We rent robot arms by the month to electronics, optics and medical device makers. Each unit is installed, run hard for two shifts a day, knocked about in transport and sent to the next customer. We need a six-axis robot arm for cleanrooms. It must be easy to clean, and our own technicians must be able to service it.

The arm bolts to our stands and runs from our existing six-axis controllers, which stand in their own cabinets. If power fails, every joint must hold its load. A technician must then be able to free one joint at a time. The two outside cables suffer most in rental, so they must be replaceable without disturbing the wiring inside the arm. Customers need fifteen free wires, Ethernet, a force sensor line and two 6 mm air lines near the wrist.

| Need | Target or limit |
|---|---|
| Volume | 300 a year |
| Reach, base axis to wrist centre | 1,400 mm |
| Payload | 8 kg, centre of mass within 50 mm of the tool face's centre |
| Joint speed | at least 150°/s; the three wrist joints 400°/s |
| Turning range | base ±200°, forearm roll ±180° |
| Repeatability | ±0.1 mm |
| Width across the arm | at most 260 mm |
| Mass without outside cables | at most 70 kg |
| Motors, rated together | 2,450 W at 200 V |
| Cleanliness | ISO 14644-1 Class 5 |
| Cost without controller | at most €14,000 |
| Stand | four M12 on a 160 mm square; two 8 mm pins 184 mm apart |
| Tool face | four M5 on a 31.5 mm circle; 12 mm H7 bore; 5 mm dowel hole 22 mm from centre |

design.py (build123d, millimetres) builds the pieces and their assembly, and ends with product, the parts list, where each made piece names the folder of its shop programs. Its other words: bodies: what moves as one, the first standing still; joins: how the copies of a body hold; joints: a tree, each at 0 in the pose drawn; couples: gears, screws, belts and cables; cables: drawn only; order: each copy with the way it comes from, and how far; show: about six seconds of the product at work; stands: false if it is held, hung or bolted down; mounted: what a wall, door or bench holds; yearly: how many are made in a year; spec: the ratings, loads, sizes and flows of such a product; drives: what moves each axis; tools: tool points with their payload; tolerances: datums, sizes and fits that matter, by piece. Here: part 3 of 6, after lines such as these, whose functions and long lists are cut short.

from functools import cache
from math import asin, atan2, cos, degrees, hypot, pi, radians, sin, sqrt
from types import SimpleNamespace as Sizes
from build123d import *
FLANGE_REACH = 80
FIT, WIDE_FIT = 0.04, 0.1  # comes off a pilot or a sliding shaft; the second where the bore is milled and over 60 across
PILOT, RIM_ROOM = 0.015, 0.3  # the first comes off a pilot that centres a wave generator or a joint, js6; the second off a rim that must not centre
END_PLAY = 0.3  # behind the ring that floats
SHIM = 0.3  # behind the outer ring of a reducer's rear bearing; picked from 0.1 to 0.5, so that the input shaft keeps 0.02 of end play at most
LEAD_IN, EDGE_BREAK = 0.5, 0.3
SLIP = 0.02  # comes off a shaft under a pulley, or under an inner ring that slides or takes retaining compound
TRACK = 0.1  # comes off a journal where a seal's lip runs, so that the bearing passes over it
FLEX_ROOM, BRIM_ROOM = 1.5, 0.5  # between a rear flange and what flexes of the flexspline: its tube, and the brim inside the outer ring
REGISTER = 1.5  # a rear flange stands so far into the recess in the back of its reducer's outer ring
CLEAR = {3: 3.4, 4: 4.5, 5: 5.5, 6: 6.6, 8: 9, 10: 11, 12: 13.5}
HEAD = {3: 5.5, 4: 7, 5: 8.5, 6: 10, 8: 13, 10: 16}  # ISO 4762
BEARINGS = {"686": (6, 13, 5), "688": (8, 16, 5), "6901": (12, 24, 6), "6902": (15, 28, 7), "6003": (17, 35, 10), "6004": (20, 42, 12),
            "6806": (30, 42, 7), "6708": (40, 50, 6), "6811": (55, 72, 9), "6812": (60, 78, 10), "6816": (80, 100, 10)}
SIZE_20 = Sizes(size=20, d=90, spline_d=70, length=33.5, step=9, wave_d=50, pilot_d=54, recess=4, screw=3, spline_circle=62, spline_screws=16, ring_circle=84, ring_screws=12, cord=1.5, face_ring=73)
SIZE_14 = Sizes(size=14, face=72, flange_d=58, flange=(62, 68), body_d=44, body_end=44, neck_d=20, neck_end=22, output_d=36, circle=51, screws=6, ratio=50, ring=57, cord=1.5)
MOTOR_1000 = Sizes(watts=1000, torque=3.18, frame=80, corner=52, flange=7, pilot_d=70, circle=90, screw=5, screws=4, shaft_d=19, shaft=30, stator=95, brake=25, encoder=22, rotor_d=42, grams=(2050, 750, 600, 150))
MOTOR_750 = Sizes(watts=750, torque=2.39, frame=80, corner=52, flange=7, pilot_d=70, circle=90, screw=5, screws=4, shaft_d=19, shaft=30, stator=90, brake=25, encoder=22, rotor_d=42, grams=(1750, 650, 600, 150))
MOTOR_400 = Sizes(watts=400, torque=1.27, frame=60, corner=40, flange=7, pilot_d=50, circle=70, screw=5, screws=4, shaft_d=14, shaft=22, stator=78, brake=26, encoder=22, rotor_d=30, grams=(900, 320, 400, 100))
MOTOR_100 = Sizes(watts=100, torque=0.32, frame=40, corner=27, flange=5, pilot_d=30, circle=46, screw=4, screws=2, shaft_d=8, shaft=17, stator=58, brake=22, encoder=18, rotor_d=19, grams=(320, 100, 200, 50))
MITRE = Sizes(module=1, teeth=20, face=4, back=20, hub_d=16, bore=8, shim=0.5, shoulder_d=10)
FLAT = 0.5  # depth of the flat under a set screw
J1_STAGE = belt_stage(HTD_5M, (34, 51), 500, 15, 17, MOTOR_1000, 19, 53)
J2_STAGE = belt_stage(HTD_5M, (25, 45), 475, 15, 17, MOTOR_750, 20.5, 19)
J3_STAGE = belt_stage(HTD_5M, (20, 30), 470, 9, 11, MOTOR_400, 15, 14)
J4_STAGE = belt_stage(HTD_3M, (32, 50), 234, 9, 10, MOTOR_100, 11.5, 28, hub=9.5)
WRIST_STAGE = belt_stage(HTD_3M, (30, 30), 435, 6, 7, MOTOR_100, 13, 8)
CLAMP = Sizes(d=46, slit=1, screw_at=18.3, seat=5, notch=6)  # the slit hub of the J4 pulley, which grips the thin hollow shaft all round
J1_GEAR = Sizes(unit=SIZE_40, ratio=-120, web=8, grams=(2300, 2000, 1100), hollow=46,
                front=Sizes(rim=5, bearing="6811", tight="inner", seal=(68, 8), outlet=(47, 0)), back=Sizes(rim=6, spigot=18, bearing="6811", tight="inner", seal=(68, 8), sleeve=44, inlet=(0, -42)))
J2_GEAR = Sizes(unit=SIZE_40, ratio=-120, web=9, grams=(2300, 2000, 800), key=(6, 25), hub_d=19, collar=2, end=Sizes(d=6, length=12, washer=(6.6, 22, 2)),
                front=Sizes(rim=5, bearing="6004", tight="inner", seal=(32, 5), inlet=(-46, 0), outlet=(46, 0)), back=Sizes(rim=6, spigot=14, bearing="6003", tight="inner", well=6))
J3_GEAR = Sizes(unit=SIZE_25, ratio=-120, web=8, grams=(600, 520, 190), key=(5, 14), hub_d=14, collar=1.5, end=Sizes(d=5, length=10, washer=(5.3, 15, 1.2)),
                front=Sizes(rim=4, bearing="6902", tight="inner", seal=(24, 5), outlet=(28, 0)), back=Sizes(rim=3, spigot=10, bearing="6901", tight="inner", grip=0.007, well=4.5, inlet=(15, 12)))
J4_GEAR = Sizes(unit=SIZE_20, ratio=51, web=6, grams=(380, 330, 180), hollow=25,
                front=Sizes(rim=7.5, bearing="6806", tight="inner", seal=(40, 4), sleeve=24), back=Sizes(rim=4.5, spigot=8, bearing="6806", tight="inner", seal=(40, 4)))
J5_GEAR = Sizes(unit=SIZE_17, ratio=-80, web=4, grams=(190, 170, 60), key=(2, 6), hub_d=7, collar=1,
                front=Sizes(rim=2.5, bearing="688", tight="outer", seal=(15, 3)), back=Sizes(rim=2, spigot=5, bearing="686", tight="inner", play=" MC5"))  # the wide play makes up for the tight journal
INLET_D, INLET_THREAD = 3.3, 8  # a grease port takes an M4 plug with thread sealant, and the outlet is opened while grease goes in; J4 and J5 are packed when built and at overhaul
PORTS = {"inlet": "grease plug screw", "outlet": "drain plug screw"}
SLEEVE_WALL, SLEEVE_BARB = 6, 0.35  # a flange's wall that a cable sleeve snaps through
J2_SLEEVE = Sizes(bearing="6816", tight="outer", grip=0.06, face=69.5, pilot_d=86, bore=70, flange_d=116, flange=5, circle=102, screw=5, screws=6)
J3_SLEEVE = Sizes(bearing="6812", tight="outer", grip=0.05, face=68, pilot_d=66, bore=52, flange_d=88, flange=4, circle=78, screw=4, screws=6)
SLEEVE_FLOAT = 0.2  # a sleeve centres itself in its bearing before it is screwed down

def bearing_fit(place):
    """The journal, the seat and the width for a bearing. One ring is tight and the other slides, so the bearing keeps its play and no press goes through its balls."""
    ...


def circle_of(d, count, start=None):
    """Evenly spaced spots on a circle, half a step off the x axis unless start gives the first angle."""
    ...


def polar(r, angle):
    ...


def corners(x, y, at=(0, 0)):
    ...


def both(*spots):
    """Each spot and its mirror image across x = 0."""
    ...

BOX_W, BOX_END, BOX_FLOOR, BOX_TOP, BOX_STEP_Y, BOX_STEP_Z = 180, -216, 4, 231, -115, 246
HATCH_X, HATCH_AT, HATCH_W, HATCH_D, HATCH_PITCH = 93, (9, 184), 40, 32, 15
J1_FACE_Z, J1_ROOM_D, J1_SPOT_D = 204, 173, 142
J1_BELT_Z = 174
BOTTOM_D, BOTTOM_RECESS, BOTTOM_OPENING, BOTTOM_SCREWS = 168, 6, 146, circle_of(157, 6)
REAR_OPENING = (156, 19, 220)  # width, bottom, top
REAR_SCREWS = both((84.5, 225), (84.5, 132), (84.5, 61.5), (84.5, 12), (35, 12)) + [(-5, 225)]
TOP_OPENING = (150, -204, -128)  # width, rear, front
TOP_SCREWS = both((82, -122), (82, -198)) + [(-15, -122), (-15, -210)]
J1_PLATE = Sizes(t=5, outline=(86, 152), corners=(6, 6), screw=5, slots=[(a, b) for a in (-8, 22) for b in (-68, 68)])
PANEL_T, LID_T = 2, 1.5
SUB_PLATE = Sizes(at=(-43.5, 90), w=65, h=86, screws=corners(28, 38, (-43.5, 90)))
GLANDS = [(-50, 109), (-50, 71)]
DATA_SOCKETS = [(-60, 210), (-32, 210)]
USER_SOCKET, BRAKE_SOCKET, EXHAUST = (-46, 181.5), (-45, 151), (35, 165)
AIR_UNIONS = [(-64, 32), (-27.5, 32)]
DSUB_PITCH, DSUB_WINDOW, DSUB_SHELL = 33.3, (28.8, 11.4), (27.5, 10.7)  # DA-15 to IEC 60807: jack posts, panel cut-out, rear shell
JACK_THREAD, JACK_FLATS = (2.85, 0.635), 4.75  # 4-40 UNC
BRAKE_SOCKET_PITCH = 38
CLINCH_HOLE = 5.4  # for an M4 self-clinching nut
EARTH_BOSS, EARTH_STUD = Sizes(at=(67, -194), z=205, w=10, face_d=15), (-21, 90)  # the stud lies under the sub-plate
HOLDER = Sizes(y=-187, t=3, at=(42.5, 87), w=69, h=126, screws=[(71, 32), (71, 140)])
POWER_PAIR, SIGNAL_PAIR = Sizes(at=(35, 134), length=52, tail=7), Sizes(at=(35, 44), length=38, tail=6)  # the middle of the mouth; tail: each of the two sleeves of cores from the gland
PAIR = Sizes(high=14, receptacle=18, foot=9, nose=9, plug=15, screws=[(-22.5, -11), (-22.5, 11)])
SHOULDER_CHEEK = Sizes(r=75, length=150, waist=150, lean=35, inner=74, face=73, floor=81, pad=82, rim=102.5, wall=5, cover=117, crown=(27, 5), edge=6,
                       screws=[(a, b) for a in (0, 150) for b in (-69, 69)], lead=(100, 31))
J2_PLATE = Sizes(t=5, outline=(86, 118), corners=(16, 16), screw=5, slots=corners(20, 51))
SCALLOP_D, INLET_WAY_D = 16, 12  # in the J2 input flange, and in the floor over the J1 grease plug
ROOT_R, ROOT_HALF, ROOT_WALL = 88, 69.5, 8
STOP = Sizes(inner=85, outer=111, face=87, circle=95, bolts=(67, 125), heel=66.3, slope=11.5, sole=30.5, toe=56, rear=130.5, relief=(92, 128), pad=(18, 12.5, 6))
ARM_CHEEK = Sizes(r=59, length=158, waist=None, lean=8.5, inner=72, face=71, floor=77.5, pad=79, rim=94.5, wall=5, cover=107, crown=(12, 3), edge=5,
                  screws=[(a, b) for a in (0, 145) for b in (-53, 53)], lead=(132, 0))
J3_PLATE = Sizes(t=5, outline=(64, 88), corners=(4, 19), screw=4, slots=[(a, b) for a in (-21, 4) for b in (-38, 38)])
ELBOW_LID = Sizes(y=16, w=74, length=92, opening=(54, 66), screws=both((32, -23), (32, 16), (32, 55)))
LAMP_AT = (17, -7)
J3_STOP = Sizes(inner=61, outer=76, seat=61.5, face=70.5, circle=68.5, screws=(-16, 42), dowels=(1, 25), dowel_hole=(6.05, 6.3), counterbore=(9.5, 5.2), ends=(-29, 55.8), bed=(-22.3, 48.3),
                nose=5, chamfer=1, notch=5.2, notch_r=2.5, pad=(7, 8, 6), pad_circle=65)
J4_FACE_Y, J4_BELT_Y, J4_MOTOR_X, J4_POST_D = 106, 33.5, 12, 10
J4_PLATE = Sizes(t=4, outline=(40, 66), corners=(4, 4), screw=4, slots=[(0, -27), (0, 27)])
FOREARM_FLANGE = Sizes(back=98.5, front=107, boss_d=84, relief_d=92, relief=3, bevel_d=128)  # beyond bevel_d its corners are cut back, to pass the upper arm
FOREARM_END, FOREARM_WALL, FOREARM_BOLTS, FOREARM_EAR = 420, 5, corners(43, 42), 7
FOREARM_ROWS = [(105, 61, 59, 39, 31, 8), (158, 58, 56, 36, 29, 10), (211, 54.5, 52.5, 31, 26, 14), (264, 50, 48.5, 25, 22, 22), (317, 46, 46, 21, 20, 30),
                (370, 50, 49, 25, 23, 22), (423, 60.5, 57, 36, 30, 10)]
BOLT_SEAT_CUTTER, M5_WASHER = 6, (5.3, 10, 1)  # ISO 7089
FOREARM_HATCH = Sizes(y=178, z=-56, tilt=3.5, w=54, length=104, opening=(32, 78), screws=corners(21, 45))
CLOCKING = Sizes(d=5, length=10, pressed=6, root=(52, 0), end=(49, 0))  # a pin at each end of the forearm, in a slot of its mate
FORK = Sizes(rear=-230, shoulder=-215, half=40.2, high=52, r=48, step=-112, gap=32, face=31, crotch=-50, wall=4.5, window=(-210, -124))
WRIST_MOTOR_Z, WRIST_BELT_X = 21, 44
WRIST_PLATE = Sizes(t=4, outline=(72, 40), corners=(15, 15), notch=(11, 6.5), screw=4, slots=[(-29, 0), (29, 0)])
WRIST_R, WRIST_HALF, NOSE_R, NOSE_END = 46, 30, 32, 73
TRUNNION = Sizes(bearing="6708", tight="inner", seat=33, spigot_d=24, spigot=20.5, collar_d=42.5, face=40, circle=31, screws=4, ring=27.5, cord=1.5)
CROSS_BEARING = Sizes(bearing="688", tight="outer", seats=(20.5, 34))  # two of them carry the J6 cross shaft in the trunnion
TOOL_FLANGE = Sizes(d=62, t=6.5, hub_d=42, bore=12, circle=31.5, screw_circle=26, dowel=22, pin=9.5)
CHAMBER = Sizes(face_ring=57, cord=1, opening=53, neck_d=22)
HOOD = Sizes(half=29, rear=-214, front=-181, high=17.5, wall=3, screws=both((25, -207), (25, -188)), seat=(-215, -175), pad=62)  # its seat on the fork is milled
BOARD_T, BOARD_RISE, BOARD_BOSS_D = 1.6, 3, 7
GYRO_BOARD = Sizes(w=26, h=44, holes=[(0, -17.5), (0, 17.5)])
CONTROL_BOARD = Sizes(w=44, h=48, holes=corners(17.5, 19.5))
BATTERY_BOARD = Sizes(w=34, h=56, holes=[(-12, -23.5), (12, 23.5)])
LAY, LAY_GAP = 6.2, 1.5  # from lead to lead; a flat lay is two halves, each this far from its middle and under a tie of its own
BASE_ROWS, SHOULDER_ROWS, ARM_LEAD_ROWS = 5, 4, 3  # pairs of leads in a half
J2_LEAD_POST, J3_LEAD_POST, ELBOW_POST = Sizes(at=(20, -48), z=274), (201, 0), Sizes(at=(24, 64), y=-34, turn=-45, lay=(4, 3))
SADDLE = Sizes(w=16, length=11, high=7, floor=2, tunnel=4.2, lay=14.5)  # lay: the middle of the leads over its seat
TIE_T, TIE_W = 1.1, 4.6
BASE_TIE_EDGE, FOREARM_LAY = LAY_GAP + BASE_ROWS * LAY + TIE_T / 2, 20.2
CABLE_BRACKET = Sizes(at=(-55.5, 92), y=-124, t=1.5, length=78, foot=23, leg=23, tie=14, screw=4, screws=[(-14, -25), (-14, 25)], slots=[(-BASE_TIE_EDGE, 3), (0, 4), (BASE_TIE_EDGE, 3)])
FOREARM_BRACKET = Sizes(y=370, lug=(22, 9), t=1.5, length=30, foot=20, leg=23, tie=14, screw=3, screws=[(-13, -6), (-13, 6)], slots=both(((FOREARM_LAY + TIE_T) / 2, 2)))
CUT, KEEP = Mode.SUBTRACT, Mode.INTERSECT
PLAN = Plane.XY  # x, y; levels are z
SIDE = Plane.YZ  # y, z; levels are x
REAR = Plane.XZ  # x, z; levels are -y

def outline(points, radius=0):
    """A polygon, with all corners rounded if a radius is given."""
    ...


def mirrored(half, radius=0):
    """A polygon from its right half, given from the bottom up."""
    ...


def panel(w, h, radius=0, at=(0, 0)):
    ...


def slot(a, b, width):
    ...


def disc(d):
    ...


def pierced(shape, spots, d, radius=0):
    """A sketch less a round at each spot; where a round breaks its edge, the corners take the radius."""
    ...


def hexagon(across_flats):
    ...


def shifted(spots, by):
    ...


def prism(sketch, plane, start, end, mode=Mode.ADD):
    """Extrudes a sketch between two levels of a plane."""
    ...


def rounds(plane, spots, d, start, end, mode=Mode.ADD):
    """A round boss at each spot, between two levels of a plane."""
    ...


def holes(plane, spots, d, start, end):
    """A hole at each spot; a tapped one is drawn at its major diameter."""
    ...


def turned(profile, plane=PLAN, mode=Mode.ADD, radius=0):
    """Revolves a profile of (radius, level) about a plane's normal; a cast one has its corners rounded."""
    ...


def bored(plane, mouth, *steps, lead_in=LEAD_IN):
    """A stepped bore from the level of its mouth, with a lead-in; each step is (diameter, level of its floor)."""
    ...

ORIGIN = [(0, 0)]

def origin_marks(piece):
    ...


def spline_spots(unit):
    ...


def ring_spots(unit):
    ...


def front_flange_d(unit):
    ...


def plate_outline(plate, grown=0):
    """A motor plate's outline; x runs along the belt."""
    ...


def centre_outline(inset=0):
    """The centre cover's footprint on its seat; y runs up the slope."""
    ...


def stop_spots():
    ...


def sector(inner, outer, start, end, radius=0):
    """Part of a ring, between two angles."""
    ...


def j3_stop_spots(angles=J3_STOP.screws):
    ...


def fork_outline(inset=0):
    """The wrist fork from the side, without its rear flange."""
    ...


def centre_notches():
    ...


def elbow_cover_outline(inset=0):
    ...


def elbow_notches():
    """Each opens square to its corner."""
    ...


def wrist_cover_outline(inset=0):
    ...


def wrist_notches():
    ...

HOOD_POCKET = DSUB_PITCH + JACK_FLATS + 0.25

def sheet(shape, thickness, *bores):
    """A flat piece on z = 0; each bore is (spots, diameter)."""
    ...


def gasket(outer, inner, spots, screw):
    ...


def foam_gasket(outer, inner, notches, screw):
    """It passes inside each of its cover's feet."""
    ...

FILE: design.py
def make_shoulder_centre_gasket():
    return foam_gasket(centre_outline(), centre_outline(6), centre_notches(), 4)


def make_elbow_gasket():
    return foam_gasket(elbow_cover_outline(), elbow_cover_outline(4.5), elbow_notches(), 4)


def make_wrist_side_gasket():
    return foam_gasket(wrist_cover_outline(), fork_outline(4), wrist_notches(), 3)


def make_hood_gasket():
    front = HOOD.front + 2
    length, middle = front - HOOD.rear, (0, (front + HOOD.rear) / 2)
    return foam_gasket(panel(2 * HOOD.half, length, 1, middle), panel(HOOD_POCKET - 4, length - 8, 3, middle), [(x, y, 0 if x > 0 else 180) for x, y in HOOD.screws], 3)


def connector_outline():
    half = BOX_W / 2
    return mirrored([(half - 25, BOX_FLOOR + 1), (half, BOX_FLOOR + 2.5), (half, BOX_TOP - 0.5)], 2)


def dsub_spots(at, pitch=DSUB_PITCH):
    return shifted(both((pitch / 2, 0)), at)


def dsub_window(at):
    """The cut-out for a DA-15, with a slot for each jack post."""
    with BuildSketch() as sketch:
        add(panel(*DSUB_WINDOW, 1.5, at))
        add(slot(*dsub_spots(at), 3.2))
    return sketch.sketch


def brake_socket_spots():
    return dsub_spots(BRAKE_SOCKET, BRAKE_SOCKET_PITCH)


def make_connector_plate():
    with BuildPart() as part:
        add(sheet(connector_outline(), PANEL_T, (REAR_SCREWS, CLEAR[4]), (SUB_PLATE.screws, CLINCH_HOLE), (DATA_SOCKETS + AIR_UNIONS, 14.2), ([EXHAUST], 20.2),
                  (brake_socket_spots(), CLEAR[3]), ([EARTH_STUD], 4)))
        for window in (slot(*GLANDS, 38), dsub_window(USER_SOCKET), panel(27, 12, 1, BRAKE_SOCKET)):
            prism(window, PLAN, 0, PANEL_T, CUT)
    return part.part

def make_connector_gasket():
    w, low, high = REAR_OPENING
    return gasket(connector_outline(), panel(w, high - low, 6, (0, (low + high) / 2)), REAR_SCREWS, 4)


def make_cable_sub_plate():
    return sheet(panel(SUB_PLATE.w, SUB_PLATE.h, 3, SUB_PLATE.at), PANEL_T, (SUB_PLATE.screws, CLEAR[4]), (GLANDS, 25.2))


def make_sub_plate_gasket():
    return gasket(panel(SUB_PLATE.w, SUB_PLATE.h, 3, SUB_PLATE.at), slot(*GLANDS, 38), SUB_PLATE.screws, 4)


def base_lid_outline():
    return panel(BOX_W - 2, BOX_STEP_Y - BOX_END - 1.5, 3, (0, (BOX_STEP_Y + BOX_END - 1.5) / 2))


def make_base_cover():
    return sheet(base_lid_outline(), LID_T, (TOP_SCREWS, CLEAR[4]))


def make_base_cover_gasket():
    w, rear, front = TOP_OPENING
    return gasket(base_lid_outline(), panel(w, front - rear, 8, (0, (front + rear) / 2)), TOP_SCREWS, 4)


def make_base_bottom_plate():
    return sheet(disc(BOTTOM_D - 1), LID_T, (BOTTOM_SCREWS, CLEAR[4]))


def make_base_bottom_gasket():
    return gasket(disc(BOTTOM_D - 0.2), disc(BOTTOM_OPENING), BOTTOM_SCREWS, 4)


def make_base_maintenance_cover():
    return sheet(panel(HATCH_W, HATCH_W, 4), LID_T, (corners(HATCH_PITCH, HATCH_PITCH), CLEAR[3]))


def make_base_maintenance_gasket():
    return gasket(panel(HATCH_W, HATCH_W, 4), disc(HATCH_D), corners(HATCH_PITCH, HATCH_PITCH), 3)


def make_elbow_maintenance_cover():
    return sheet(panel(ELBOW_LID.w, ELBOW_LID.length, 6, (0, ELBOW_LID.y)), LID_T, (ELBOW_LID.screws, CLEAR[3]), ([LAMP_AT], 12.2))


def make_elbow_maintenance_gasket():
    lid = ELBOW_LID
    return gasket(panel(lid.w, lid.length, 6, (0, lid.y)), panel(*lid.opening, 8, (0, lid.y)), lid.screws, 3)


def make_forearm_maintenance_cover():
    return sheet(panel(FOREARM_HATCH.w, FOREARM_HATCH.length, 6), LID_T, (FOREARM_HATCH.screws, CLEAR[3]))


def make_forearm_maintenance_gasket():
    hatch = FOREARM_HATCH
    return gasket(panel(hatch.w, hatch.length, 6), panel(*hatch.opening, 8), hatch.screws, 3)


def angle_bracket(b):
    """Its foot stands on z = 0, and the leads lie along the outside of its leg."""
    with BuildSketch() as section:
        add(outline([(-b.foot, 0), (0, 0), (0, b.leg), (-b.t, b.leg), (-b.t, b.t), (-b.foot, b.t)]))
        for corner, radius in (((0, 0), 2 * b.t), ((-b.t, b.t), b.t)):
            fillet(section.vertices().sort_by_distance(corner)[0], radius)
    with BuildPart() as part:
        prism(section.sketch, REAR, -b.length / 2, b.length / 2)
        holes(PLAN, b.screws, CLEAR[b.screw], 0, b.t)
        for along, width in b.slots:
            prism(panel(width, 6, 0.5, (along, b.tie)), SIDE, -b.t, 0, CUT)
    return part.part


def make_cable_bracket():
    # The cable unit is tied to it in the base, so that J1 doesn't twist its plugs
    return angle_bracket(CABLE_BRACKET)


def make_forearm_cable_bracket():
    # It holds the leads at the far end of the coil that J4 twists
    return angle_bracket(FOREARM_BRACKET)


def receptacle_spots():
    return [spot for pair in (POWER_PAIR, SIGNAL_PAIR) for spot in shifted(PAIR.screws, pair.at)]


def make_connector_holder():
    # Carries the power and signal receptacles
    return sheet(panel(HOLDER.w, HOLDER.h, 4, HOLDER.at), HOLDER.t, (HOLDER.screws, CLEAR[4]), (receptacle_spots(), 3))


def motor_spots(motor):
    return circle_of(motor.circle, motor.screws, 135)


def motor_plate(plate, motor, shape=None):
    # Carries a motor on its pilot; the slots give 3 mm along the belt to tension it
    with BuildPart() as part:
        add(sheet(shape or plate_outline(plate), plate.t, (ORIGIN, motor.pilot_d + 0.3), (motor_spots(motor), motor.screw)))
        for x, y in plate.slots:
            prism(slot((x - 1.5, y), (x + 1.5, y), CLEAR[plate.screw]), PLAN, 0, plate.t, CUT)
    return part.part


def make_j1_motor_plate():
    return motor_plate(J1_PLATE, MOTOR_1000)


def make_j2_motor_plate():
    return motor_plate(J2_PLATE, MOTOR_750)


def make_j3_motor_plate():
    return motor_plate(J3_PLATE, MOTOR_400)


def make_j4_motor_plate():
    return motor_plate(J4_PLATE, MOTOR_100)


def make_wrist_motor_plate():
    """One corner is cut back for the air fitting."""
    (x, y), (cut, _), (near, ear) = (size / 2 for size in WRIST_PLATE.outline), WRIST_PLATE.corners, WRIST_PLATE.notch
    shape = outline([(-x, -ear), (ear - y - near, -ear), (-near, -y), (x - cut, -y), (x, cut - y), (x, y - cut), (x - cut, y), (cut - x, y), (-x, y - cut)], 3)
    return motor_plate(WRIST_PLATE, MOTOR_100, shape)


# ================================================================ milled pieces
def stop_outline():
    s = STOP
    heel, toe, relief = polar(s.inner, s.heel), polar(s.outer, s.toe), polar(s.inner, s.relief[1])
    with BuildSketch() as sketch:
        with BuildLine():
            Polyline(heel, *shifted([polar(s.sole, s.slope)], heel), toe)
            ThreePointArc(toe, (0, s.outer), polar(s.outer, s.rear))
            Polyline(polar(s.outer, s.rear), polar(s.relief[0], s.rear), relief)
            ThreePointArc(relief, (0, s.inner), heel)
        make_face()
        fillet(sketch.vertices(), 1.5)
    return sketch.sketch


def make_stop_block():
    """The J2 stop: its pads meet the shoulder's left cheek between 1 and 2 degrees past each end of the range."""
    with BuildPart() as part:
        prism(stop_outline(), PLAN, 0, STOP.face - ROOT_HALF)
        holes(PLAN, stop_spots(), CLEAR[10], 0, STOP.face - ROOT_HALF)
    return part.part


def make_stop_pad():
    return sheet(panel(*STOP.pad[:2], 1), STOP.pad[2])


def j3_stop_outline():
    return sector(J3_STOP.inner, J3_STOP.outer, *J3_STOP.ends, 0.4)


def j3_stop_ends():
    """The angle of each end, and the way from it into the block."""
    return zip(J3_STOP.ends, (1, -1))


def j3_stop_notch(angle, way):
    s = J3_STOP
    w, h = s.outer - s.inner, s.notch + 2 * s.notch_r
    return Rot(0, 0, angle) * panel(w, h, s.notch_r, (s.circle - s.nose, way * (s.notch - h / 2)))


def make_j3_stop_block():
    """Past each end of the range a pad meets the lug in the upper arm's left cheek; once it is squeezed flush the nose bears, before any two links meet.
    The noses' chamfers clear the lug's root. Its outer face is z = 0."""
    (d, deep), height, c = J3_STOP.counterbore, J3_STOP.face - J3_STOP.seat, J3_STOP.chamfer
    with BuildPart() as part:
        prism(j3_stop_outline(), PLAN, 0, height)
        for angle, way in j3_stop_ends():
            prism(j3_stop_notch(angle, way), PLAN, 0, height, CUT)
            prism(outline([(0, 0), (way * c, 0), (0, c)]), SIDE.rotated((0, 0, angle)), J3_STOP.inner, J3_STOP.outer, CUT)
        holes(PLAN, j3_stop_spots(), CLEAR[5], 0, height)
        holes(PLAN, j3_stop_spots(), d, 0, deep)
        holes(PLAN, j3_stop_spots(J3_STOP.dowels), J3_STOP.dowel_hole[0], height - J3_STOP.dowel_hole[1], height)
    return part.part


def make_j3_stop_pad():
    return sheet(panel(*J3_STOP.pad[:2], 1), J3_STOP.pad[2])


def forearm_flange_outline():
    half_w, half_h, top, side, radius = FOREARM_ROWS[0][1:]
    return mirrored([(top, -half_h), (half_w - 0.5, -side), (half_w - 0.5, side), (top, half_h)], radius)


def make_forearm_flange():
    """Joins the J4 reducer's output to the forearm; z runs along the forearm from J3."""
    f, top, boss = FOREARM_FLANGE, J4_FACE_Y + J4_GEAR.web, (FOREARM_FLANGE.boss_d - WIDE_FIT) / 2
    with BuildPart() as part:
        prism(forearm_flange_outline(), PLAN, f.back, f.front)
        turned([(0, f.front), (boss, f.front), (boss, top - LEAD_IN), (boss - LEAD_IN, top), (0, top)])
        bored(PLAN, f.back, (f.relief_d, f.back + f.relief), (SIZE_20.spline_d + 0.1, J4_FACE_Y), (SIZE_20.pilot_d, top))
        bored(PLAN, top, (SIZE_20.pilot_d, J4_FACE_Y))
        holes(PLAN, spline_spots(SIZE_20), CLEAR[3], J4_FACE_Y, top)
        turned([(f.bevel_d / 2, f.back), (f.bevel_d / 2 + 7, f.back), (f.bevel_d / 2 + 7, f.back + 7)], PLAN, CUT)
        holes(PLAN, FOREARM_BOLTS, 5, f.back, f.front)
        holes(PLAN, [CLOCKING.root], CLOCKING.d, f.front - CLOCKING.pressed, f.front)
        origin_marks("Forearm flange")
    return part.part


# ================================================================ turned pieces
def inner_ring_d(bearing):
    d, outside, _ = BEARINGS[bearing]
    return d + 0.32 * (outside - d)


def groove_level(unit, spigot):
    """The middle of a front flange's O-ring groove."""
    return 0.3 + unit.recess / 2 - spigot


def face_groove(unit):
    """The inner and outer radius and the depth of a rear flange's O-ring groove."""
    return unit.face_ring / 2, unit.face_ring / 2 + round(1.35 * unit.cord, 1), 0.75 * unit.cord


def sunk_groove(unit, level, way):
    """Cuts that groove into a face at a level, upward (1) or downward (-1)."""
    inner, outer, deep = face_groove(unit)
    turned([(inner, level), (outer, level), (outer, level + way * deep), (inner, level + way * deep)], PLAN, CUT)


def ring_groove(d, cord, level):
    """Cuts an O-ring's groove round a spigot."""
    turned(corners(0.8 * cord, 0.68 * cord, (d / 2, level)), PLAN, CUT)


def relief_d(bearing):
    """Within it, a shoulder or shim stays clear of a bearing's seals and inner ring."""
    d, outside, _ = BEARINGS[bearing]
    return round(d + 0.68 * (outside - d))


def ports(sizes):
    return [getattr(sizes, port) for port in PORTS if hasattr(sizes, port)]


def seal_level(sizes):
    """Of the seal's open side, which looks at the grease; it is pressed in up to the flange's back, or to the wall for a cable sleeve."""
    return sizes.rim - sizes.seal[1] - SLEEVE_WALL * hasattr(sizes, "sleeve")


def bearing_flange(unit, sizes, rim_d, spigot_d, spigot, spots, shim=0, register_d=0):
    """Closes one side of a reducer and carries an input bearing. It seats on z = 0, and its spigot points down."""
    _, outside, width = bearing_fit(sizes)
    r, rim, seat, floor, c = spigot_d / 2, rim_d / 2, outside / 2, width + shim - spigot, LEAD_IN
    relief, register = relief_d(sizes.bearing) / 2, register_d / 2
    foot = [(r, -REGISTER), (register - c, -REGISTER), (register, c - REGISTER), (register, 0)] if register else [(r, 0)]
    profile = [(seat, floor), (seat, c - spigot), (seat + c, -spigot), (r - c, -spigot), (r, c - spigot), *foot, (rim, 0), (rim, sizes.rim - c), (rim - c, sizes.rim)]
    if hasattr(sizes, "sleeve"):
        mouth, wall, case = sizes.sleeve / 2, sizes.rim - SLEEVE_WALL, sizes.seal[0] / 2
        profile += [(mouth + c, sizes.rim), (mouth, sizes.rim - c), (mouth, wall), (case, wall), (case, floor + 0.3), (case + 0.3, floor)]
    elif hasattr(sizes, "seal"):
        mouth, deep = sizes.seal[0] / 2, seal_level(sizes)
        lip = min(relief, mouth - 1.5)
        profile += [(mouth + c, sizes.rim), (mouth, sizes.rim - c), (mouth, deep), (lip, deep), (lip, floor)]
    else:
        well = floor + getattr(sizes, "well", 0.6)
        profile += [(0, sizes.rim), (0, well), (relief, well), (relief, floor)]
    with BuildPart() as part:
        turned(profile)
        holes(PLAN, spots, CLEAR[unit.screw], 0, sizes.rim)
        for spot in ports(sizes):
            holes(PLAN, [spot], INLET_D, -spigot, sizes.rim)
            holes(PLAN, [spot], 4, sizes.rim - INLET_THREAD, sizes.rim)
    return part.part


def front_spigot(gear):
    return gear.web + gear.unit.recess


def front_flange(gear):
    """Its spigot centres it in the circular spline, and carries the O-ring."""
    u = gear.unit
    with BuildPart() as part:
        add(bearing_flange(u, gear.front, front_flange_d(u), u.pilot_d - PILOT, front_spigot(gear), spline_spots(u)))
        ring_groove(u.pilot_d, u.cord, groove_level(u, front_spigot(gear)))
    return part.part


def back_spigot_d(unit):
    return unit.wave_d - 2 * FLEX_ROOM


def back_flange(gear):
    """Its register centres it in the reducer's outer ring. It bears and seals on that ring only, and stays clear of the flexspline's brim and tube and of the link's bore."""
    u = gear.unit
    with BuildPart() as part:
        add(bearing_flange(u, gear.back, u.d - RIM_ROOM, back_spigot_d(u), gear.back.spigot, ring_spots(u), SHIM, u.spline_d - PILOT))
        sunk_groove(u, 0, 1)
    return part.part


def make_j1_input_flange():
    return front_flange(J1_GEAR)


def make_j1_output_flange():
    return back_flange(J1_GEAR)


def make_j2_input_flange():
    """Scalloped to pass the cover's screw bosses."""
    with BuildPart() as part:
        add(front_flange(J2_GEAR))
        holes(PLAN, SHOULDER_CHEEK.screws[:2], SCALLOP_D, 0, J2_GEAR.front.rim)
    return part.part


def make_j2_output_flange():
    return back_flange(J2_GEAR)


def make_j3_input_flange():
    return front_flange(J3_GEAR)


def make_j3_output_flange():
    return back_flange(J3_GEAR)


def make_j4_input_flange():
    return back_flange(J4_GEAR)


def make_j4_output_flange():
    return front_flange(J4_GEAR)


def make_j5_input_flange():
    return front_flange(J5_GEAR)


def make_j5_output_flange():
    """Its back shuts the mitre gears' chamber."""
    with BuildPart() as part:
        add(back_flange(J5_GEAR))
        sunk_groove(CHAMBER, J5_GEAR.back.rim, -1)
    return part.part


def key_level(gear):
    """The middle of the wave generator's hub."""
    return (gear.back.spigot - gear.unit.length - gear.unit.recess - gear.collar) / 2


def key_outline(gear):
    width, length = gear.key
    return slot((0, key_level(gear) - (length - width) / 2), (0, key_level(gear) + (length - width) / 2), width)


def key_floor(gear):
    """DIN 6885: the keyway is 0.6 of the key deep."""
    return gear.hub_d / 2 - 0.6 * gear.key[0]


def pulley_span(gear, stage):
    """Where the driven pulley's teeth begin and where its flange ends, over the circular spline's face."""
    middle = WRIST_BELT_X - FORK.face if gear is J5_GEAR else gear.web + stage.stand
    return middle - stage.face / 2, middle + stage.face / 2 + stage.profile.flange


def track_d(flange):
    """Of the shaft under a flange's seal."""
    return BEARINGS[flange.bearing][0] - (TRACK if flange.tight == "inner" else SLIP)


def input_shaft(gear, stage):
    """Rear journal, keyed seat of the wave generator, collar, front journal, the seal's track and the pulley's seat with its flat; z = 0 is the circular spline's face."""
    (rear, _, rear_width), (front, _, front_width) = bearing_fit(gear.back), bearing_fit(gear.front)
    start, end = pulley_span(gear, stage)
    hub_end, collar, c = gear.back.spigot - gear.unit.length, -gear.unit.recess, 0.3
    tip, hub, collar_r, seat = hub_end - rear_width + c, (gear.hub_d - SLIP) / 2, int(2 * inner_ring_d(gear.front.bearing) - 1) / 4, (stage.bore - SLIP) / 2
    profile = [(0, tip), (rear / 2 - c, tip), (rear / 2, tip + c), (rear / 2, hub_end + c), (hub - c, hub_end + c), (hub, hub_end + 2 * c), (hub, collar - gear.collar),
               (collar_r, collar - gear.collar), (collar_r, collar), (front / 2, collar)]
    if gear.front.tight == "inner":
        track = track_d(gear.front) / 2
        profile += [(front / 2, collar + front_width), (track, collar + front_width), (track, start - c), (track - c, start), (seat, start)]
    with BuildPart() as part:
        turned([*profile, (seat, end - c), (seat - c, end), (0, end)])
        prism(key_outline(gear), SIDE, key_floor(gear), gear.hub_d, CUT)
        prism(panel(stage.bore, end - start, 0, (0, (start + end) / 2 + 1)), SIDE, stage.bore / 2 - FLAT, stage.bore, CUT)
        if hasattr(gear, "end"):
            holes(PLAN, ORIGIN, gear.end.d, tip, tip + gear.end.length)
    return part.part


def make_j2_input_shaft():
    return input_shaft(J2_GEAR, J2_STAGE)


def make_j3_input_shaft():
    return input_shaft(J3_GEAR, J3_STAGE)


def make_j5_input_shaft():
    return input_shaft(J5_GEAR, WRIST_STAGE)


def cross_shaft_collar():
    """It lies between the outer bearing and the pulley."""
    return CROSS_BEARING.seats[1] + BEARINGS[CROSS_BEARING.bearing][2], WRIST_BELT_X - WRIST_STAGE.face / 2


def make_j6_cross_shaft():
    """Runs on the J5 axis from the J6 pulley to its mitre gear; z = 0 is the wrist's centre."""
    r, c = MITRE.bore / 2, 0.3
    seat, collar = r - SLIP / 2, cross_shaft_collar()
    start, end = 10, collar[1] + WRIST_STAGE.face + 1
    with BuildPart() as part:
        turned([(0, start), (seat - c, start), (seat, start + c), (seat, collar[0]), (5, collar[0]), (5, collar[1]), (seat, collar[1]),
                (seat, end - c), (seat - c, end), (0, end)])
        for low, high in ((start - 1, MITRE.back - 1), (collar[1] + 1, end + 1)):
            prism(panel(2 * r, high - low, 0, (0, (low + high) / 2)), SIDE, r - FLAT, 2 * r, CUT)
    return part.part


def support_sleeve(sleeve, cheek):
    """Bolted in the undriven cheek; the link turns on it, and the cables pass through it."""
    d, _, width = bearing_fit(sleeve)
    shoulder, tip, c = sleeve.face - cheek.pad + 2 * END_PLAY, sleeve.face - cheek.pad - width, LEAD_IN
    bore, pilot, rim = sleeve.bore / 2, (sleeve.pilot_d - SLEEVE_FLOAT) / 2, sleeve.flange_d / 2
    with BuildPart() as part:
        turned([(bore, tip + 1), (bore + 1, tip), (d / 2 - c, tip), (d / 2, tip + c), (d / 2, shoulder), (pilot - c, shoulder), (pilot, shoulder + c), (pilot, 0), (rim, 0),
                (rim, sleeve.flange - c), (rim - c, sleeve.flange), (bore + 3, sleeve.flange), (bore, sleeve.flange - 3)])
        holes(PLAN, circle_of(sleeve.circle, sleeve.screws), CLEAR[sleeve.screw], 0, sleeve.flange)
    return part.part


def make_j2_support_sleeve():
    return support_sleeve(J2_SLEEVE, SHOULDER_CHEEK)


def make_j3_support_sleeve():
    return support_sleeve(J3_SLEEVE, ARM_CHEEK)


def make_wrist_trunnion():
    """Bolted on the wrist's right side: it turns in the fork's bearing and carries the cross shaft. z = 0 is the wrist's centre."""
    t, c = TRUNNION, 0.3
    journal, _, width = bearing_fit(t)
    _, seat_d, seat_width = bearing_fit(CROSS_BEARING)
    spigot, seat, lip = (t.spigot_d - PILOT) / 2, seat_d / 2, 6.5
    with BuildPart() as part:
        turned([(lip, t.spigot + seat_width), (seat, t.spigot + seat_width), (seat, t.spigot + c), (seat + c, t.spigot), (spigot - c, t.spigot), (spigot, t.spigot + c), (spigot, WRIST_HALF),
                (journal / 2 - c, WRIST_HALF), (journal / 2, WRIST_HALF + c), (journal / 2, t.seat + width), (t.collar_d / 2, t.seat + width), (t.collar_d / 2, t.face),
                (seat + c, t.face), (seat, t.face - c), (seat, CROSS_BEARING.seats[1]), (lip, CROSS_BEARING.seats[1])])
        ring_groove(t.spigot_d, t.cord, t.ring)
        holes(PLAN, circle_of(t.circle, t.screws), CLEAR[3], WRIST_HALF, t.face)
        holes(PLAN, circle_of(t.circle, t.screws), 6, t.face - 3.5, t.face)
    return part.part


SLEEVE_LAND = SLEEVE_WALL + 0.1


def cable_sleeve(d, bore, length):
    """Snaps into a flange up to its collar, which stands on z = 0; it keeps the cables off the fast hollow shaft."""
    tube, land, barb, catch = d / 2 - 0.1, (d + FIT) / 2, d / 2 + SLEEVE_BARB, -SLEEVE_LAND
    with BuildPart() as part:
        turned([(bore / 2, 0.4 - length), (bore / 2 + 0.4, -length), (tube - 0.3, -length), (tube, 2 * LEAD_IN - length), (tube, catch - 1.6), (barb, catch - 0.4), (barb, catch), (land, catch), (land, 0),
                (land + 2.5, 0), (land + 2.5, 3), (bore / 2 + 2, 3), (bore / 2, 1)])
    return part.part


def make_j1_cable_sleeve():
    return cable_sleeve(J1_GEAR.back.sleeve, 40, 105)


def make_j4_cable_sleeve():
    return cable_sleeve(J4_GEAR.front.sleeve, 21.5, 97.5)


def make_tool_flange():
    """z runs from the wrist's centre."""
    f, c = TOOL_FLANGE, LEAD_IN
    back, disc = SIZE_14.face, FLANGE_REACH - TOOL_FLANGE.t
    with BuildPart() as part:
        turned([(f.bore / 2, back + c), (f.bore / 2 + c, back), (f.hub_d / 2 - c, back), (f.hub_d / 2, back + c), (f.hub_d / 2, disc), (f.d / 2 - c, disc), (f.d / 2, disc + c),
                (f.d / 2, FLANGE_REACH - c), (f.d / 2 - c, FLANGE_REACH), (f.bore / 2 + c, FLANGE_REACH), (f.bore / 2, FLANGE_REACH - c)])
        holes(PLAN, circle_of(f.circle, 4, 0), 5, back, FLANGE_REACH)
        holes(PLAN, circle_of(f.screw_circle, 4), CLEAR[4], back, FLANGE_REACH)
        holes(PLAN, circle_of(f.screw_circle, 4), 7.5, FLANGE_REACH - 4.2, FLANGE_REACH)
        holes(PLAN, [(f.dowel, 0)], 5, FLANGE_REACH - 4, FLANGE_REACH)
        holes(PLAN, [(-f.pin, 0)], 3, back, back + 4)  # for the pin that clocks it on the reducer
        origin_marks("Tool flange")
    return part.part


def tip_radius(stage, k):
    """Of the motor's pulley (k = 0) or the driven one (k = 1)."""
    return round(stage.teeth[k] * stage.profile.pitch / (2 * pi) - stage.profile.line, 2)


def pulley_bore(stage, k):
    return stage.bore if k else stage.motor.shaft_d


def pulley_hub(stage, k):
    return stage.hub if k else 0


def set_screw_planes(stage, k):
    """Two radial holes, each down a groove: the first meets the shaft's flat, the second lies about a quarter turn on. A pulley with a clamp hub has none."""
    angle = -360 / stage.teeth[k] * round(stage.teeth[k] / 4 + 0.3)
    return [Plane((0, 0, 0), (0, 0, 1), (*polar(1, a), 0)) for a in (0, angle) if not pulley_hub(stage, k)]


def tooth_outline(stage, k):
    """HTD: round roots, and flanks that open out into rounded tips."""
    p, r = stage.profile, tip_radius(stage, k)
    with BuildSketch() as sketch:
        Circle(r)
        with PolarLocations(r - p.depth + p.groove, stage.teeth[k]):
            Circle(p.groove, mode=CUT)
        fillet(sketch.vertices(), p.tip)
    return sketch.sketch


def pulley(stage, k):
    """The belt's middle is z = 0, the flange lies below. The two pulleys of a stage carry their flanges on opposite sides."""
    p, r, bore = stage.profile, tip_radius(stage, k), pulley_bore(stage, k) / 2
    top, low, c, screw = stage.face / 2, -stage.face / 2 - stage.profile.flange, 0.3, stage.profile.set_screw[0]
    end = low - pulley_hub(stage, k)
    with BuildPart() as part:
        rounds(PLAN, ORIGIN, 2 * (r + p.guard), low, -top)
        prism(tooth_outline(stage, k), PLAN, -top, top)
        if pulley_hub(stage, k):
            turned([(0, end), (CLAMP.d / 2 - c, end), (CLAMP.d / 2, end + c), (CLAMP.d / 2, low), (0, low)])
        turned([(0, end), (bore + c, end), (bore, end + c), (bore, top - c), (bore + c, top), (0, top)], PLAN.rotated((0, 0, 90)), CUT)
        for plane in set_screw_planes(stage, k):
            holes(plane, ORIGIN, screw, bore / 2, r + 1)
            if r - bore > 3 * screw:
                holes(plane, ORIGIN, p.mouth, bore + 2 * screw, r + 1)
    return part.part


def groove_spots(stage, k):
    return circle_of(2 * (tip_radius(stage, k) - stage.profile.depth + stage.profile.groove), stage.teeth[k], 0)


def make_j1_motor_pulley():
    return pulley(J1_STAGE, 0)


def make_j1_reducer_pulley():
    return pulley(J1_STAGE, 1)


def make_j2_motor_pulley():
    return pulley(J2_STAGE, 0)


def make_j2_reducer_pulley():
    return pulley(J2_STAGE, 1)


def make_j3_motor_pulley():
    return pulley(J3_STAGE, 0)


def make_j3_reducer_pulley():
    return pulley(J3_STAGE, 1)


def make_j4_motor_pulley():
    return pulley(J4_STAGE, 0)


def clamp_levels():
    """Of the J4 pulley's hub: its free end and its root."""
    root = -J4_STAGE.face / 2 - J4_STAGE.profile.flange
    return root - J4_STAGE.hub, root


CLAMP_SCREW = REAR.shift_origin((CLAMP.screw_at, 0, (sum(clamp_levels()) - CLAMP.slit) / 2))


def clamp_notch():
    """For the screw's head; it is open to the rim."""
    return slot((0, 0), (CLAMP.notch, 0), CLAMP.notch)


def make_j4_reducer_pulley():
    """One slit frees half of the hub from the flange, a second parts that half into two jaws, and a screw across it draws them on the shaft."""
    (end, root), r = clamp_levels(), CLAMP.d / 2 + 1
    with BuildPart() as part:
        add(pulley(J4_STAGE, 1))
        prism(panel(r, 2 * r, 0, (r / 2, 0)), PLAN, root - CLAMP.slit, root, CUT)
        prism(panel(r, CLAMP.slit, 0, (r / 2, 0)), PLAN, end, root, CUT)
        holes(CLAMP_SCREW, ORIGIN, 3, -r, 0)
        holes(CLAMP_SCREW, ORIGIN, CLEAR[3], 0, r)
        prism(clamp_notch(), CLAMP_SCREW, CLAMP.seat, r, CUT)
    return part.part


@cache
def make_wrist_pulley():
    return pulley(WRIST_STAGE, 0)


# ================================================================ circuit boards
def bare_board(board):
    return sheet(panel(board.w, board.h, 2), BOARD_T, (board.holes, 3.2))


def make_gyro_board():
    return bare_board(GYRO_BOARD)


def make_control_board():
    return bare_board(CONTROL_BOARD)


def make_battery_board():
    return bare_board(BATTERY_BOARD)


# ================================================================ bought: drive parts
def revolved(profile):
    with BuildPart() as part:
        turned(profile)
    return part.part


def ring(bore, outside, low, high):
    return revolved([(bore / 2, low), (outside / 2, low), (outside / 2, high), (bore / 2, high)])


def roller_row(unit, play=0):
    """The vee of the crossed roller bearing, from the bottom up."""
    r, level, v = unit.spline_d / 2 + play, -(unit.step + unit.length - 2) / 2, unit.size / 10 + 0.5
    return [(r, level - v), (r + v, level), (r, level + v)]


def spline_thread(unit):
    return 2 * unit.screw + 2


def circular_spline(gear):
    """With the inner ring of the output bearing."""
    u = gear.unit
    teeth, bottom, recess = u.wave_d / 2 + 0.9, REGISTER + BRIM_ROOM + 1.5 - u.length, -u.recess - 0.3
    with BuildPart() as part:
        turned([(u.pilot_d / 2, 0), (u.pilot_d / 2, recess), (teeth, recess), (teeth, -u.step - u.recess), (teeth + 1, -u.step - u.recess), (teeth + 1, bottom),
                (u.spline_d / 2, bottom), *roller_row(u), (u.spline_d / 2, 0)])
        holes(PLAN, spline_spots(u), u.screw, -spline_thread(u), 0)
    return part.part


def flexspline(gear):
    """The thin hat, with the outer ring of the output bearing on its brim; the ring's back has a recess for the rear flange."""
    u = gear.unit
    r, gap, rim, back = u.wave_d / 2, u.spline_d / 2 + 0.05, (u.d - PILOT) / 2, REGISTER + BRIM_ROOM - u.length
    with BuildPart() as part:
        turned([(r, -u.recess - 1), (r + 0.8, -u.recess - 1), (r + 0.8, back + 1), (gap, back + 1), *roller_row(u, 0.05), (gap, -u.step), (rim, -u.step), (rim, -u.length),
                (u.spline_d / 2, -u.length), (u.spline_d / 2, back), (r, back)])
        holes(PLAN, ring_spots(u), CLEAR[u.screw], -u.length, -u.step)
    return part.part


def wave_cam(unit, top, hub):
    """The cam and its thin bearing, from the bottom up."""
    r, low = unit.wave_d / 2 - 0.05, top - 0.28 * unit.length
    return [(hub, low + 1), (0.75 * r, low + 1), (0.75 * r, low), (r, low), (r, top)]


def wave_generator(gear):
    """On a keyed hub, between the shaft's collar and the rear bearing."""
    u, bore = gear.unit, gear.hub_d / 2
    top, end, nose, hub = -u.recess - gear.collar, gear.back.spigot - u.length, inner_ring_d(gear.back.bearing) / 2, 0.85 * gear.hub_d
    with BuildPart() as part:
        turned([(bore, end), (nose, end), (nose, end + 0.3), (hub, end + 0.3), *wave_cam(u, top, hub), (bore, top)])
        prism(panel(2 * gear.key[0], gear.key[0], 0, (key_floor(gear) + 0.1, 0)), PLAN, end, top, CUT)
    return part.part


def hollow_wave_generator(gear, stage, pulley_at):
    """On its hollow shaft, which steps down at each end from the bearing's journal to the seal's track, and at one end to the pulley's seat; pulley_at is the belt's middle."""
    u, (journal, _, width), c = gear.unit, bearing_fit(gear.front), 0.3
    r, track, seat, bore = journal / 2, track_d(gear.front) / 2, (stage.bore - SLIP) / 2, gear.hollow / 2
    back, front, shoulder = gear.back.spigot - u.length, -u.recess, r + 1.5
    way = 1 if pulley_at > 0 else -1
    stop, end = pulley_at - way * (stage.face / 2 + stage.profile.flange + stage.hub), pulley_at + way * (stage.face / 2 + 1)
    closed = SLEEVE_WALL + 1 - u.length - gear.back.rim if way > 0 else gear.web + gear.front.rim - SLEEVE_WALL - 1
    long_end = [(track, stop - way * c), (track - c, stop), (seat, stop), (seat, end - way * c), (seat - c, end), (bore, end)]
    short_end = [(track, closed + way * c), (track - c, closed), (bore, closed)]
    upper, lower = (long_end, short_end) if way > 0 else (short_end, long_end)
    with BuildPart() as part:
        turned([*lower[::-1], (track, back - width), (r, back - width), (r, back), (shoulder, back), *wave_cam(u, front - 1.5, shoulder), (shoulder, front - 1.5), (shoulder, front),
                (r, front), (r, front + width), (track, front + width), *upper])
        if not stage.hub:
            prism(panel(4, 2 * r, 0, (stage.bore / 2 - FLAT + 2, 0)), PLAN, end - way * stage.face, end, CUT)
    return part.part


def make_j1_wave_generator():
    return hollow_wave_generator(J1_GEAR, J1_STAGE, J1_FACE_Z - J1_BELT_Z)


def make_j4_wave_generator():
    return hollow_wave_generator(J4_GEAR, J4_STAGE, J4_BELT_Y - J4_FACE_Y)

def make_j6_reducer_housing():
    """The housing of a strain wave gearhead with input shaft and output bearing; z runs from the wrist's centre."""
    u = SIZE_14
    low, high = u.flange
    out, bore = u.output_d / 2 + 0.05, MITRE.shoulder_d / 2 + 0.05
    with BuildPart() as part:
        turned([(bore, u.neck_end), (u.neck_d / 2, u.neck_end), (u.neck_d / 2, u.body_end), ((u.body_d - FIT) / 2, u.body_end), ((u.body_d - FIT) / 2, low), (u.flange_d / 2, low),
                (u.flange_d / 2, high), (out, high), (out, low + 2), (out + 2, low), (out, low - 2), (out, u.body_end + 3), (bore, u.body_end + 3)])
        ring_groove(u.body_d, u.cord, u.ring)
        holes(PLAN, circle_of(u.circle, u.screws), CLEAR[3], low, high)
    return part.part


def make_j6_flexspline():
    u, out, low = SIZE_14, SIZE_14.output_d / 2, SIZE_14.flange[0]
    pilot = (TOOL_FLANGE.bore - FIT) / 2
    with BuildPart() as part:
        turned([(0, low), (out - 0.6, low), (out - 0.6, u.body_end + 4), (out, u.body_end + 4), (out, low - 2), (out + 2, low), (out, low + 2), (out, u.face), (pilot, u.face),
                (pilot, u.face + 2.5), (0, u.face + 2.5)])
        holes(PLAN, circle_of(TOOL_FLANGE.screw_circle, 4), 4, u.face - 8, u.face)
        holes(PLAN, [(-TOOL_FLANGE.pin, 0)], 3.02, u.face - 5, u.face)
    return part.part


def make_j6_wave_generator():
    u, r = SIZE_14, MITRE.bore / 2
    cam, neck, shoulder = u.output_d / 2 - 0.65, MITRE.shoulder_d / 2, MITRE.back + MITRE.shim
    with BuildPart() as part:
        turned([(0, 10), (r, 10), (r, shoulder), (neck, shoulder), (neck, u.body_end + 3.1), (7, u.body_end + 3.1), (7, u.body_end + 4), (cam, u.body_end + 4), (cam, u.body_end + 10), (0, u.body_end + 10)])
        prism(panel(2, 2 * r, 0, (r - FLAT + 1, 0)), PLAN, 10, MITRE.back - 1, CUT)
    return part.part


MITRE_SCREWS = [Plane((0, 0, MITRE.back - 3.5), (0, 0, 1), way) for way in ((1, 0, 0), (0, 1, 0))]  # the first meets the shaft's flat


def mitre_tooth(cone):
    """A tooth's section at that distance from the apex, square to the pitch cone: the involute of the back cone's spur gear."""
    m = MITRE.module * cone / (MITRE.module * MITRE.teeth / sqrt(2))
    teeth, pressure = MITRE.teeth * sqrt(2), radians(20)
    pitch = m * teeth / 2

    def flank(height):
        r = pitch + height * m
        slope = atan2(sqrt(max(r**2 - (pitch * cos(pressure)) ** 2, 0)), pitch * cos(pressure))
        half = (pi / 2 - 0.12) / teeth + (sin(pressure) / cos(pressure) - pressure) - (sin(slope) / cos(slope) - slope)
        return r * cos(half) - pitch, r * sin(half)

    root, middle, tip = flank(-1.5), flank(0), flank(0.95)
    with BuildSketch() as sketch:
        with BuildLine():
            for side in (1, -1):
                ThreePointArc(*[(x, side * y) for x, y in (root, middle, tip)])
            for x, y in (root, tip):
                Line((x, y), (x, -y))
        make_face()
    return Plane(Vector(1, 0, 1) * (cone / sqrt(2)), (1, 0, -1), (1, 0, 1)) * sketch.sketch


@cache
def make_mitre_gear():
    """Its apex is the origin, and its hub points up."""
    cone = MITRE.module * MITRE.teeth / sqrt(2)
    small, large = ((c * (1 - 1.25 / cone) / sqrt(2), c * (1 + 1.25 / cone) / sqrt(2)) for c in (cone - MITRE.face, cone))
    bore, hub = MITRE.bore / 2, MITRE.hub_d / 2
    with BuildPart() as tooth:
        loft([mitre_tooth(cone - MITRE.face + 0.05), mitre_tooth(cone - 0.05)], ruled=True)
    with BuildPart() as part:
        turned([(bore, small[1] + 0.7), (small[0] - 0.7, small[1] + 0.7), small, large, (hub, large[1] + large[0] - hub), (hub, MITRE.back), (bore, MITRE.back)])
        with PolarLocations(0, MITRE.teeth):
            add(tooth.part)
        for plane in MITRE_SCREWS:
            holes(plane, ORIGIN, 3, 2, hub + 1)
    return part.part


def make_mitre_shim():
    return ring(MITRE.bore + 0.1, MITRE.shoulder_d, MITRE.back, MITRE.back + MITRE.shim)


def brake_d(motor):
    return motor.frame - 4


@cache
def motor_parts(watts):
    """Stator, rotor, brake and encoder of a servo motor; the sockets face +x."""
    m = {motor.watts: motor for motor in (MOTOR_1000, MOTOR_750, MOTOR_400, MOTOR_100)}[watts]
    shaft, bore = (m.shaft_d - SLIP) / 2, m.rotor_d / 2 + 0.5
    stack, brake_end, end = (10 - m.stator, -m.flange - 9), -m.stator - m.brake, -m.stator - m.brake - m.encoder
    with BuildPart() as stator:
        prism(panel(m.frame, m.frame), PLAN, -m.stator, 0)
        rounds(PLAN, ORIGIN, 2 * m.corner, -m.stator, 0, KEEP)
        rounds(PLAN, ORIGIN, m.pilot_d, 0, 2.5)
        holes(PLAN, motor_spots(m), CLEAR[m.screw], -m.flange, 0)
        for x, y in circle_of(m.circle, 4):
            prism(slot((x, y), (2 * x, 2 * y), HEAD[m.screw] + 1.5), PLAN, -m.stator, -m.flange, CUT)
        holes(PLAN, ORIGIN, m.shaft_d + 0.1, -m.stator, 2.5)
        holes(PLAN, ORIGIN, 2 * bore, stack[0] - 0.1, stack[1] + 0.1)
    with BuildPart() as rotor:
        disc = -m.stator - m.brake / 2
        turned([(0, end + 5), (shaft / 2, end + 5), (shaft / 2, brake_end + 2), (shaft, brake_end + 2), (shaft, disc - 1.5), (0.35 * m.frame, disc - 1.5), (0.35 * m.frame, disc + 1.5), (shaft, disc + 1.5),
                (shaft, stack[0]), (m.rotor_d / 2, stack[0]), (m.rotor_d / 2, stack[1]), (shaft, stack[1]), (shaft, m.shaft - LEAD_IN), (shaft - LEAD_IN, m.shaft), (0, m.shaft)])
        prism(panel(4, m.shaft_d, 0, (m.shaft_d / 2 - FLAT + 2, 0)), PLAN, 5, m.shaft, CUT)
    with BuildPart() as brake:
        rounds(PLAN, ORIGIN, brake_d(m), brake_end, -m.stator)
        prism(panel(10, 12, 1, (m.frame / 2 - 5, 0)), PLAN, brake_end + 4, -m.stator - 4)
        holes(PLAN, ORIGIN, m.shaft_d + 0.2, brake_end, -m.stator)
        holes(PLAN, ORIGIN, 0.7 * m.frame + 1, disc - 1.7, disc + 1.7)
    with BuildPart() as encoder:
        rounds(PLAN, ORIGIN, 0.7 * m.frame + 4, end, brake_end)
        fillet(encoder.edges().sort_by(Axis.Z)[0], 2)
        prism(panel(m.frame / 4, 10, 1, (3 * m.frame / 8, 0)), PLAN, end + 4, brake_end - 4)
        holes(PLAN, ORIGIN, shaft + 0.2, end + 4.5, brake_end)
    return Sizes(stator=stator.part, rotor=rotor.part, brake=brake.part, encoder=encoder.part)


def timing_belt(stage):
    """Round the driven pulley at the origin and the motor's on +x; its teeth are drawn on the two free spans."""
    p, small, large = stage.profile, tip_radius(stage, 0), tip_radius(stage, 1)
    angle = 90 - degrees(asin((large - small) / stage.centres))

    def loop(grown):
        (x0, y0), (x1, y1) = polar(large + grown, angle), polar(small + grown, angle)
        with BuildSketch() as sketch:
            with BuildLine():
                ThreePointArc((x0, y0), (-large - grown, 0), (x0, -y0))
                ThreePointArc((stage.centres + x1, y1), (stage.centres + small + grown, 0), (stage.centres + x1, -y1))
                for side in (1, -1):
                    Line((x0, side * y0), (stage.centres + x1, side * y1))
            make_face()
        return sketch.sketch

    start, way, span = polar(large - 0.3, angle), polar(1, angle - 90), stage.centres * sin(radians(angle))
    steps = [k * p.pitch for k in range(int(span / p.pitch)) if sqrt(3.6 * large * p.depth) < k * p.pitch < span - sqrt(3.6 * small * p.depth)]
    teeth = [(start[0] + s * way[0], side * (start[1] + s * way[1])) for s in steps for side in (1, -1)]
    with BuildPart() as part:
        prism(loop(p.back), PLAN, -stage.belt / 2, stage.belt / 2)
        prism(pierced(loop(0), teeth, 1.8 * p.groove), PLAN, -stage.belt / 2, stage.belt / 2, CUT)
    return part.part


def ball_track(bearing, play=0):
    """The groove of the inner ring, from the bottom up; the balls in it keep the two rings together."""
    d, _, width = BEARINGS[bearing]
    r, deep = inner_ring_d(bearing) / 2 + play, (inner_ring_d(bearing) - d) / 5
    return [(r, width / 2 - deep), (r - deep, width / 2), (r, width / 2 + deep)]


@cache
def inner_ring(bearing):
    d, _, width = BEARINGS[bearing]
    r = inner_ring_d(bearing) / 2
    return revolved([(d / 2, 0), (r, 0), *ball_track(bearing), (r, width), (d / 2, width)])


@cache
def outer_ring(bearing):
    """With the balls and seals."""
    _, outside, width = BEARINGS[bearing]
    bore, r = inner_ring_d(bearing) / 2 + 0.05, outside / 2
    return revolved([(bore, 0), (r - 0.3, 0), (r, 0.3), (r, width - 0.3), (r - 0.3, width), (bore, width), *ball_track(bearing, 0.05)[::-1]])


def lip_seal(flange):
    """Its open side is z = 0."""
    r, outside, width = track_d(flange) / 2, flange.seal[0] / 2 + 0.03, flange.seal[1]
    return revolved([(outside, 0), (outside, width), (r + 0.8, width), (r, 1), (r + 1.2, 0.6), (r + 1.8, width - 1.2), (outside - 1.2, width - 1.2), (outside - 1.2, 0)])


def o_ring(bore, cord):
    with BuildPart() as part:
        Torus((bore + cord) / 2, cord / 2)
    return part.part


def o_ring_bore(gear, flange):
    return gear.unit.pilot_d - 2 * gear.unit.cord if flange is gear.front else gear.unit.face_ring


def flange_o_ring(gear, flange):
    return o_ring(o_ring_bore(gear, flange), gear.unit.cord)


def bearing_shim(gear):
    """It lies behind the rear bearing, whose own place it takes."""
    _, outside, width = BEARINGS[gear.back.bearing]
    return ring(relief_d(gear.back.bearing), outside - 0.1, width, width + SHIM)


def end_washer(gear):
    bore, outside, t = gear.end.washer
    return ring(bore, outside, 0, t)


def parallel_key(gear):
    with BuildPart() as part:
        prism(key_outline(gear), SIDE, key_floor(gear), key_floor(gear) + gear.key[0])
    return part.part


# ================================================================ bought: fasteners, sockets and fittings
def shank(d, length):
    tip = min(0.12 * d, 0.6)
    return [(0, -length), (d / 2 - tip, -length), (d / 2, tip - length), (d / 2, 0)]


@cache
def screw(name):
    """A socket screw by its catalogue name: ISO 4762 cap head, ISO 7380 button head or ISO 4026 set screw."""
    standard, size = name.split(" M")
    d, length = map(int, size.split("x"))
    key, high = {3: 2.5, 4: 3, 5: 4, 6: 5, 8: 6, 10: 8}[d], d
    if standard == "ISO4762":
        head = [(HEAD[d] / 2, 0), (HEAD[d] / 2, 0.9 * d), (0.45 * HEAD[d], d)]
    elif standard == "ISO7380":
        key, high = key - 0.5, 0.55 * d
        head = [(0.95 * d, 0), (0.95 * d, 0.15 * high), (0.86 * d, 0.4 * high), (0.45 * d, high)]
    else:
        key, high, head = d / 2, 0, []
    with BuildPart() as part:
        turned([*shank(d, length), *head, (0, high)])
        prism(hexagon(key), PLAN, high - (0.55 * high or 0.45 * d), high, CUT)
    return part.part


@cache
def make_jack_post():
    """A D-sub's female screw lock: the plug's jack screws go into it."""
    with BuildPart() as part:
        turned([*shank(JACK_THREAD[0], 7), (0, 0)])
        prism(hexagon(JACK_FLATS), PLAN, 0, 5)
        holes(PLAN, ORIGIN, JACK_THREAD[0], 1, 5)
    return part.part


def make_washer():
    return ring(8.4, 16, 0, 1.6)


@cache
def make_m5_washer():
    return ring(*M5_WASHER[:2], 0, M5_WASHER[2])


def dowel(d, length):
    return revolved([(0, 0), (0.4 * d, 0), (d / 2, 0.1 * d), (d / 2, length - 0.1 * d), (0.4 * d, length), (0, length)])


def make_clinch_nut():
    return revolved([(2, -0.9), (CLINCH_HOLE / 2, -0.9), (CLINCH_HOLE / 2, 0), (3.95, 0), (3.95, 2), (2, 2)])


def make_clinch_stud():
    return revolved([(0, 0), (2, 0), (2, 9.5), (1.5, 10), (0, 10)])


TAG_T, TOOTHED_T, TAG_END = 0.8, 0.5, (15, 0, 2)  # an earth lead's ring terminal, its toothed washer, and where the lead leaves


def make_toothed_washer():
    return ring(4.3, 8, 0, TOOTHED_T)


def make_ring_terminal():
    with BuildPart() as part:
        rounds(PLAN, ORIGIN, 8, 0, TAG_T)
        prism(panel(9, 3, 0, (4.5, 0)), PLAN, 0, TAG_T)
        rounds(SIDE, [TAG_END[1:]], 3.9, 8, TAG_END[0])
        holes(PLAN, ORIGIN, 4.3, 0, TAG_T)
    return part.part


@cache
def make_cable_saddle():
    """The leads run over it along x."""
    s = SADDLE
    with BuildPart() as part:
        prism(panel(s.length, s.w, 1), PLAN, 0, s.high)
        prism(panel(TIE_W + 0.4, TIE_T + 0.4, 0, (0, s.tunnel + TIE_T / 2 - 0.2)), REAR, -s.w, s.w, CUT)
        holes(PLAN, ORIGIN, 6.2, s.floor, s.high)
        holes(PLAN, ORIGIN, CLEAR[3], 0, s.floor)
    return part.part


def cable_tie(half, head):
    """A tie as drawn tight round leads that run along x: the right half of what it encloses, and the middle of its head."""
    with BuildSketch() as band:
        inside = mirrored(half)
        offset(inside, TIE_T)
        add(panel(5, 3.5, 0.5, head))
        add(inside, mode=CUT)
    with BuildPart() as part:
        prism(band.sketch, SIDE, -TIE_W / 2, TIE_W / 2)
    return part.part


def saddle_tie(w, high, corner):
    """Through a saddle, and round leads that are so wide and so high."""
    r, low, top = w / 2, SADDLE.high + 0.5, SADDLE.high + 1.3 + high
    return cable_tie([(SADDLE.w / 2, SADDLE.tunnel + TIE_T), (r, low + corner), (r, top - corner), (r - corner, top)], (r + 2.5, (low + top) / 2))


def bracket_tie(bracket, w, high, corner):
    """Through two slots of a bracket's leg, and round leads that are so wide and so high."""
    return cable_tie([(w / 2, -bracket.t), (w / 2, high - corner), (w / 2 - corner, high)], (0, -bracket.t - 2))


def make_base_cable_tie():
    return bracket_tie(CABLE_BRACKET, BASE_ROWS * LAY, 2 * LAY + 0.3, 1.5)


def make_shoulder_cable_tie():
    return saddle_tie(SHOULDER_ROWS * LAY, 2 * LAY, 1.5)


def make_arm_cable_tie():
    return saddle_tie(ARM_LEAD_ROWS * LAY, 2 * LAY, 1.5)


def make_elbow_cable_tie():
    return saddle_tie(*[count * LAY for count in ELBOW_POST.lay], 1.5)


def make_motor_cable_tie():
    """Round one motor's two leads."""
    top = SADDLE.high + 0.3 + LAY
    return cable_tie([(SADDLE.w / 2, SADDLE.tunnel + TIE_T), (SADDLE.w / 2, SADDLE.high + 0.5), (5, top)], (0, top + 2.5))


def make_forearm_cable_tie():
    return bracket_tie(FOREARM_BRACKET, FOREARM_LAY, FOREARM_LAY, 5.8)


@cache
def lock_nut(d, across_flats, height):
    with BuildPart() as part:
        prism(hexagon(across_flats), PLAN, 0, height)
        holes(PLAN, ORIGIN, d, 0, height)
    return part.part
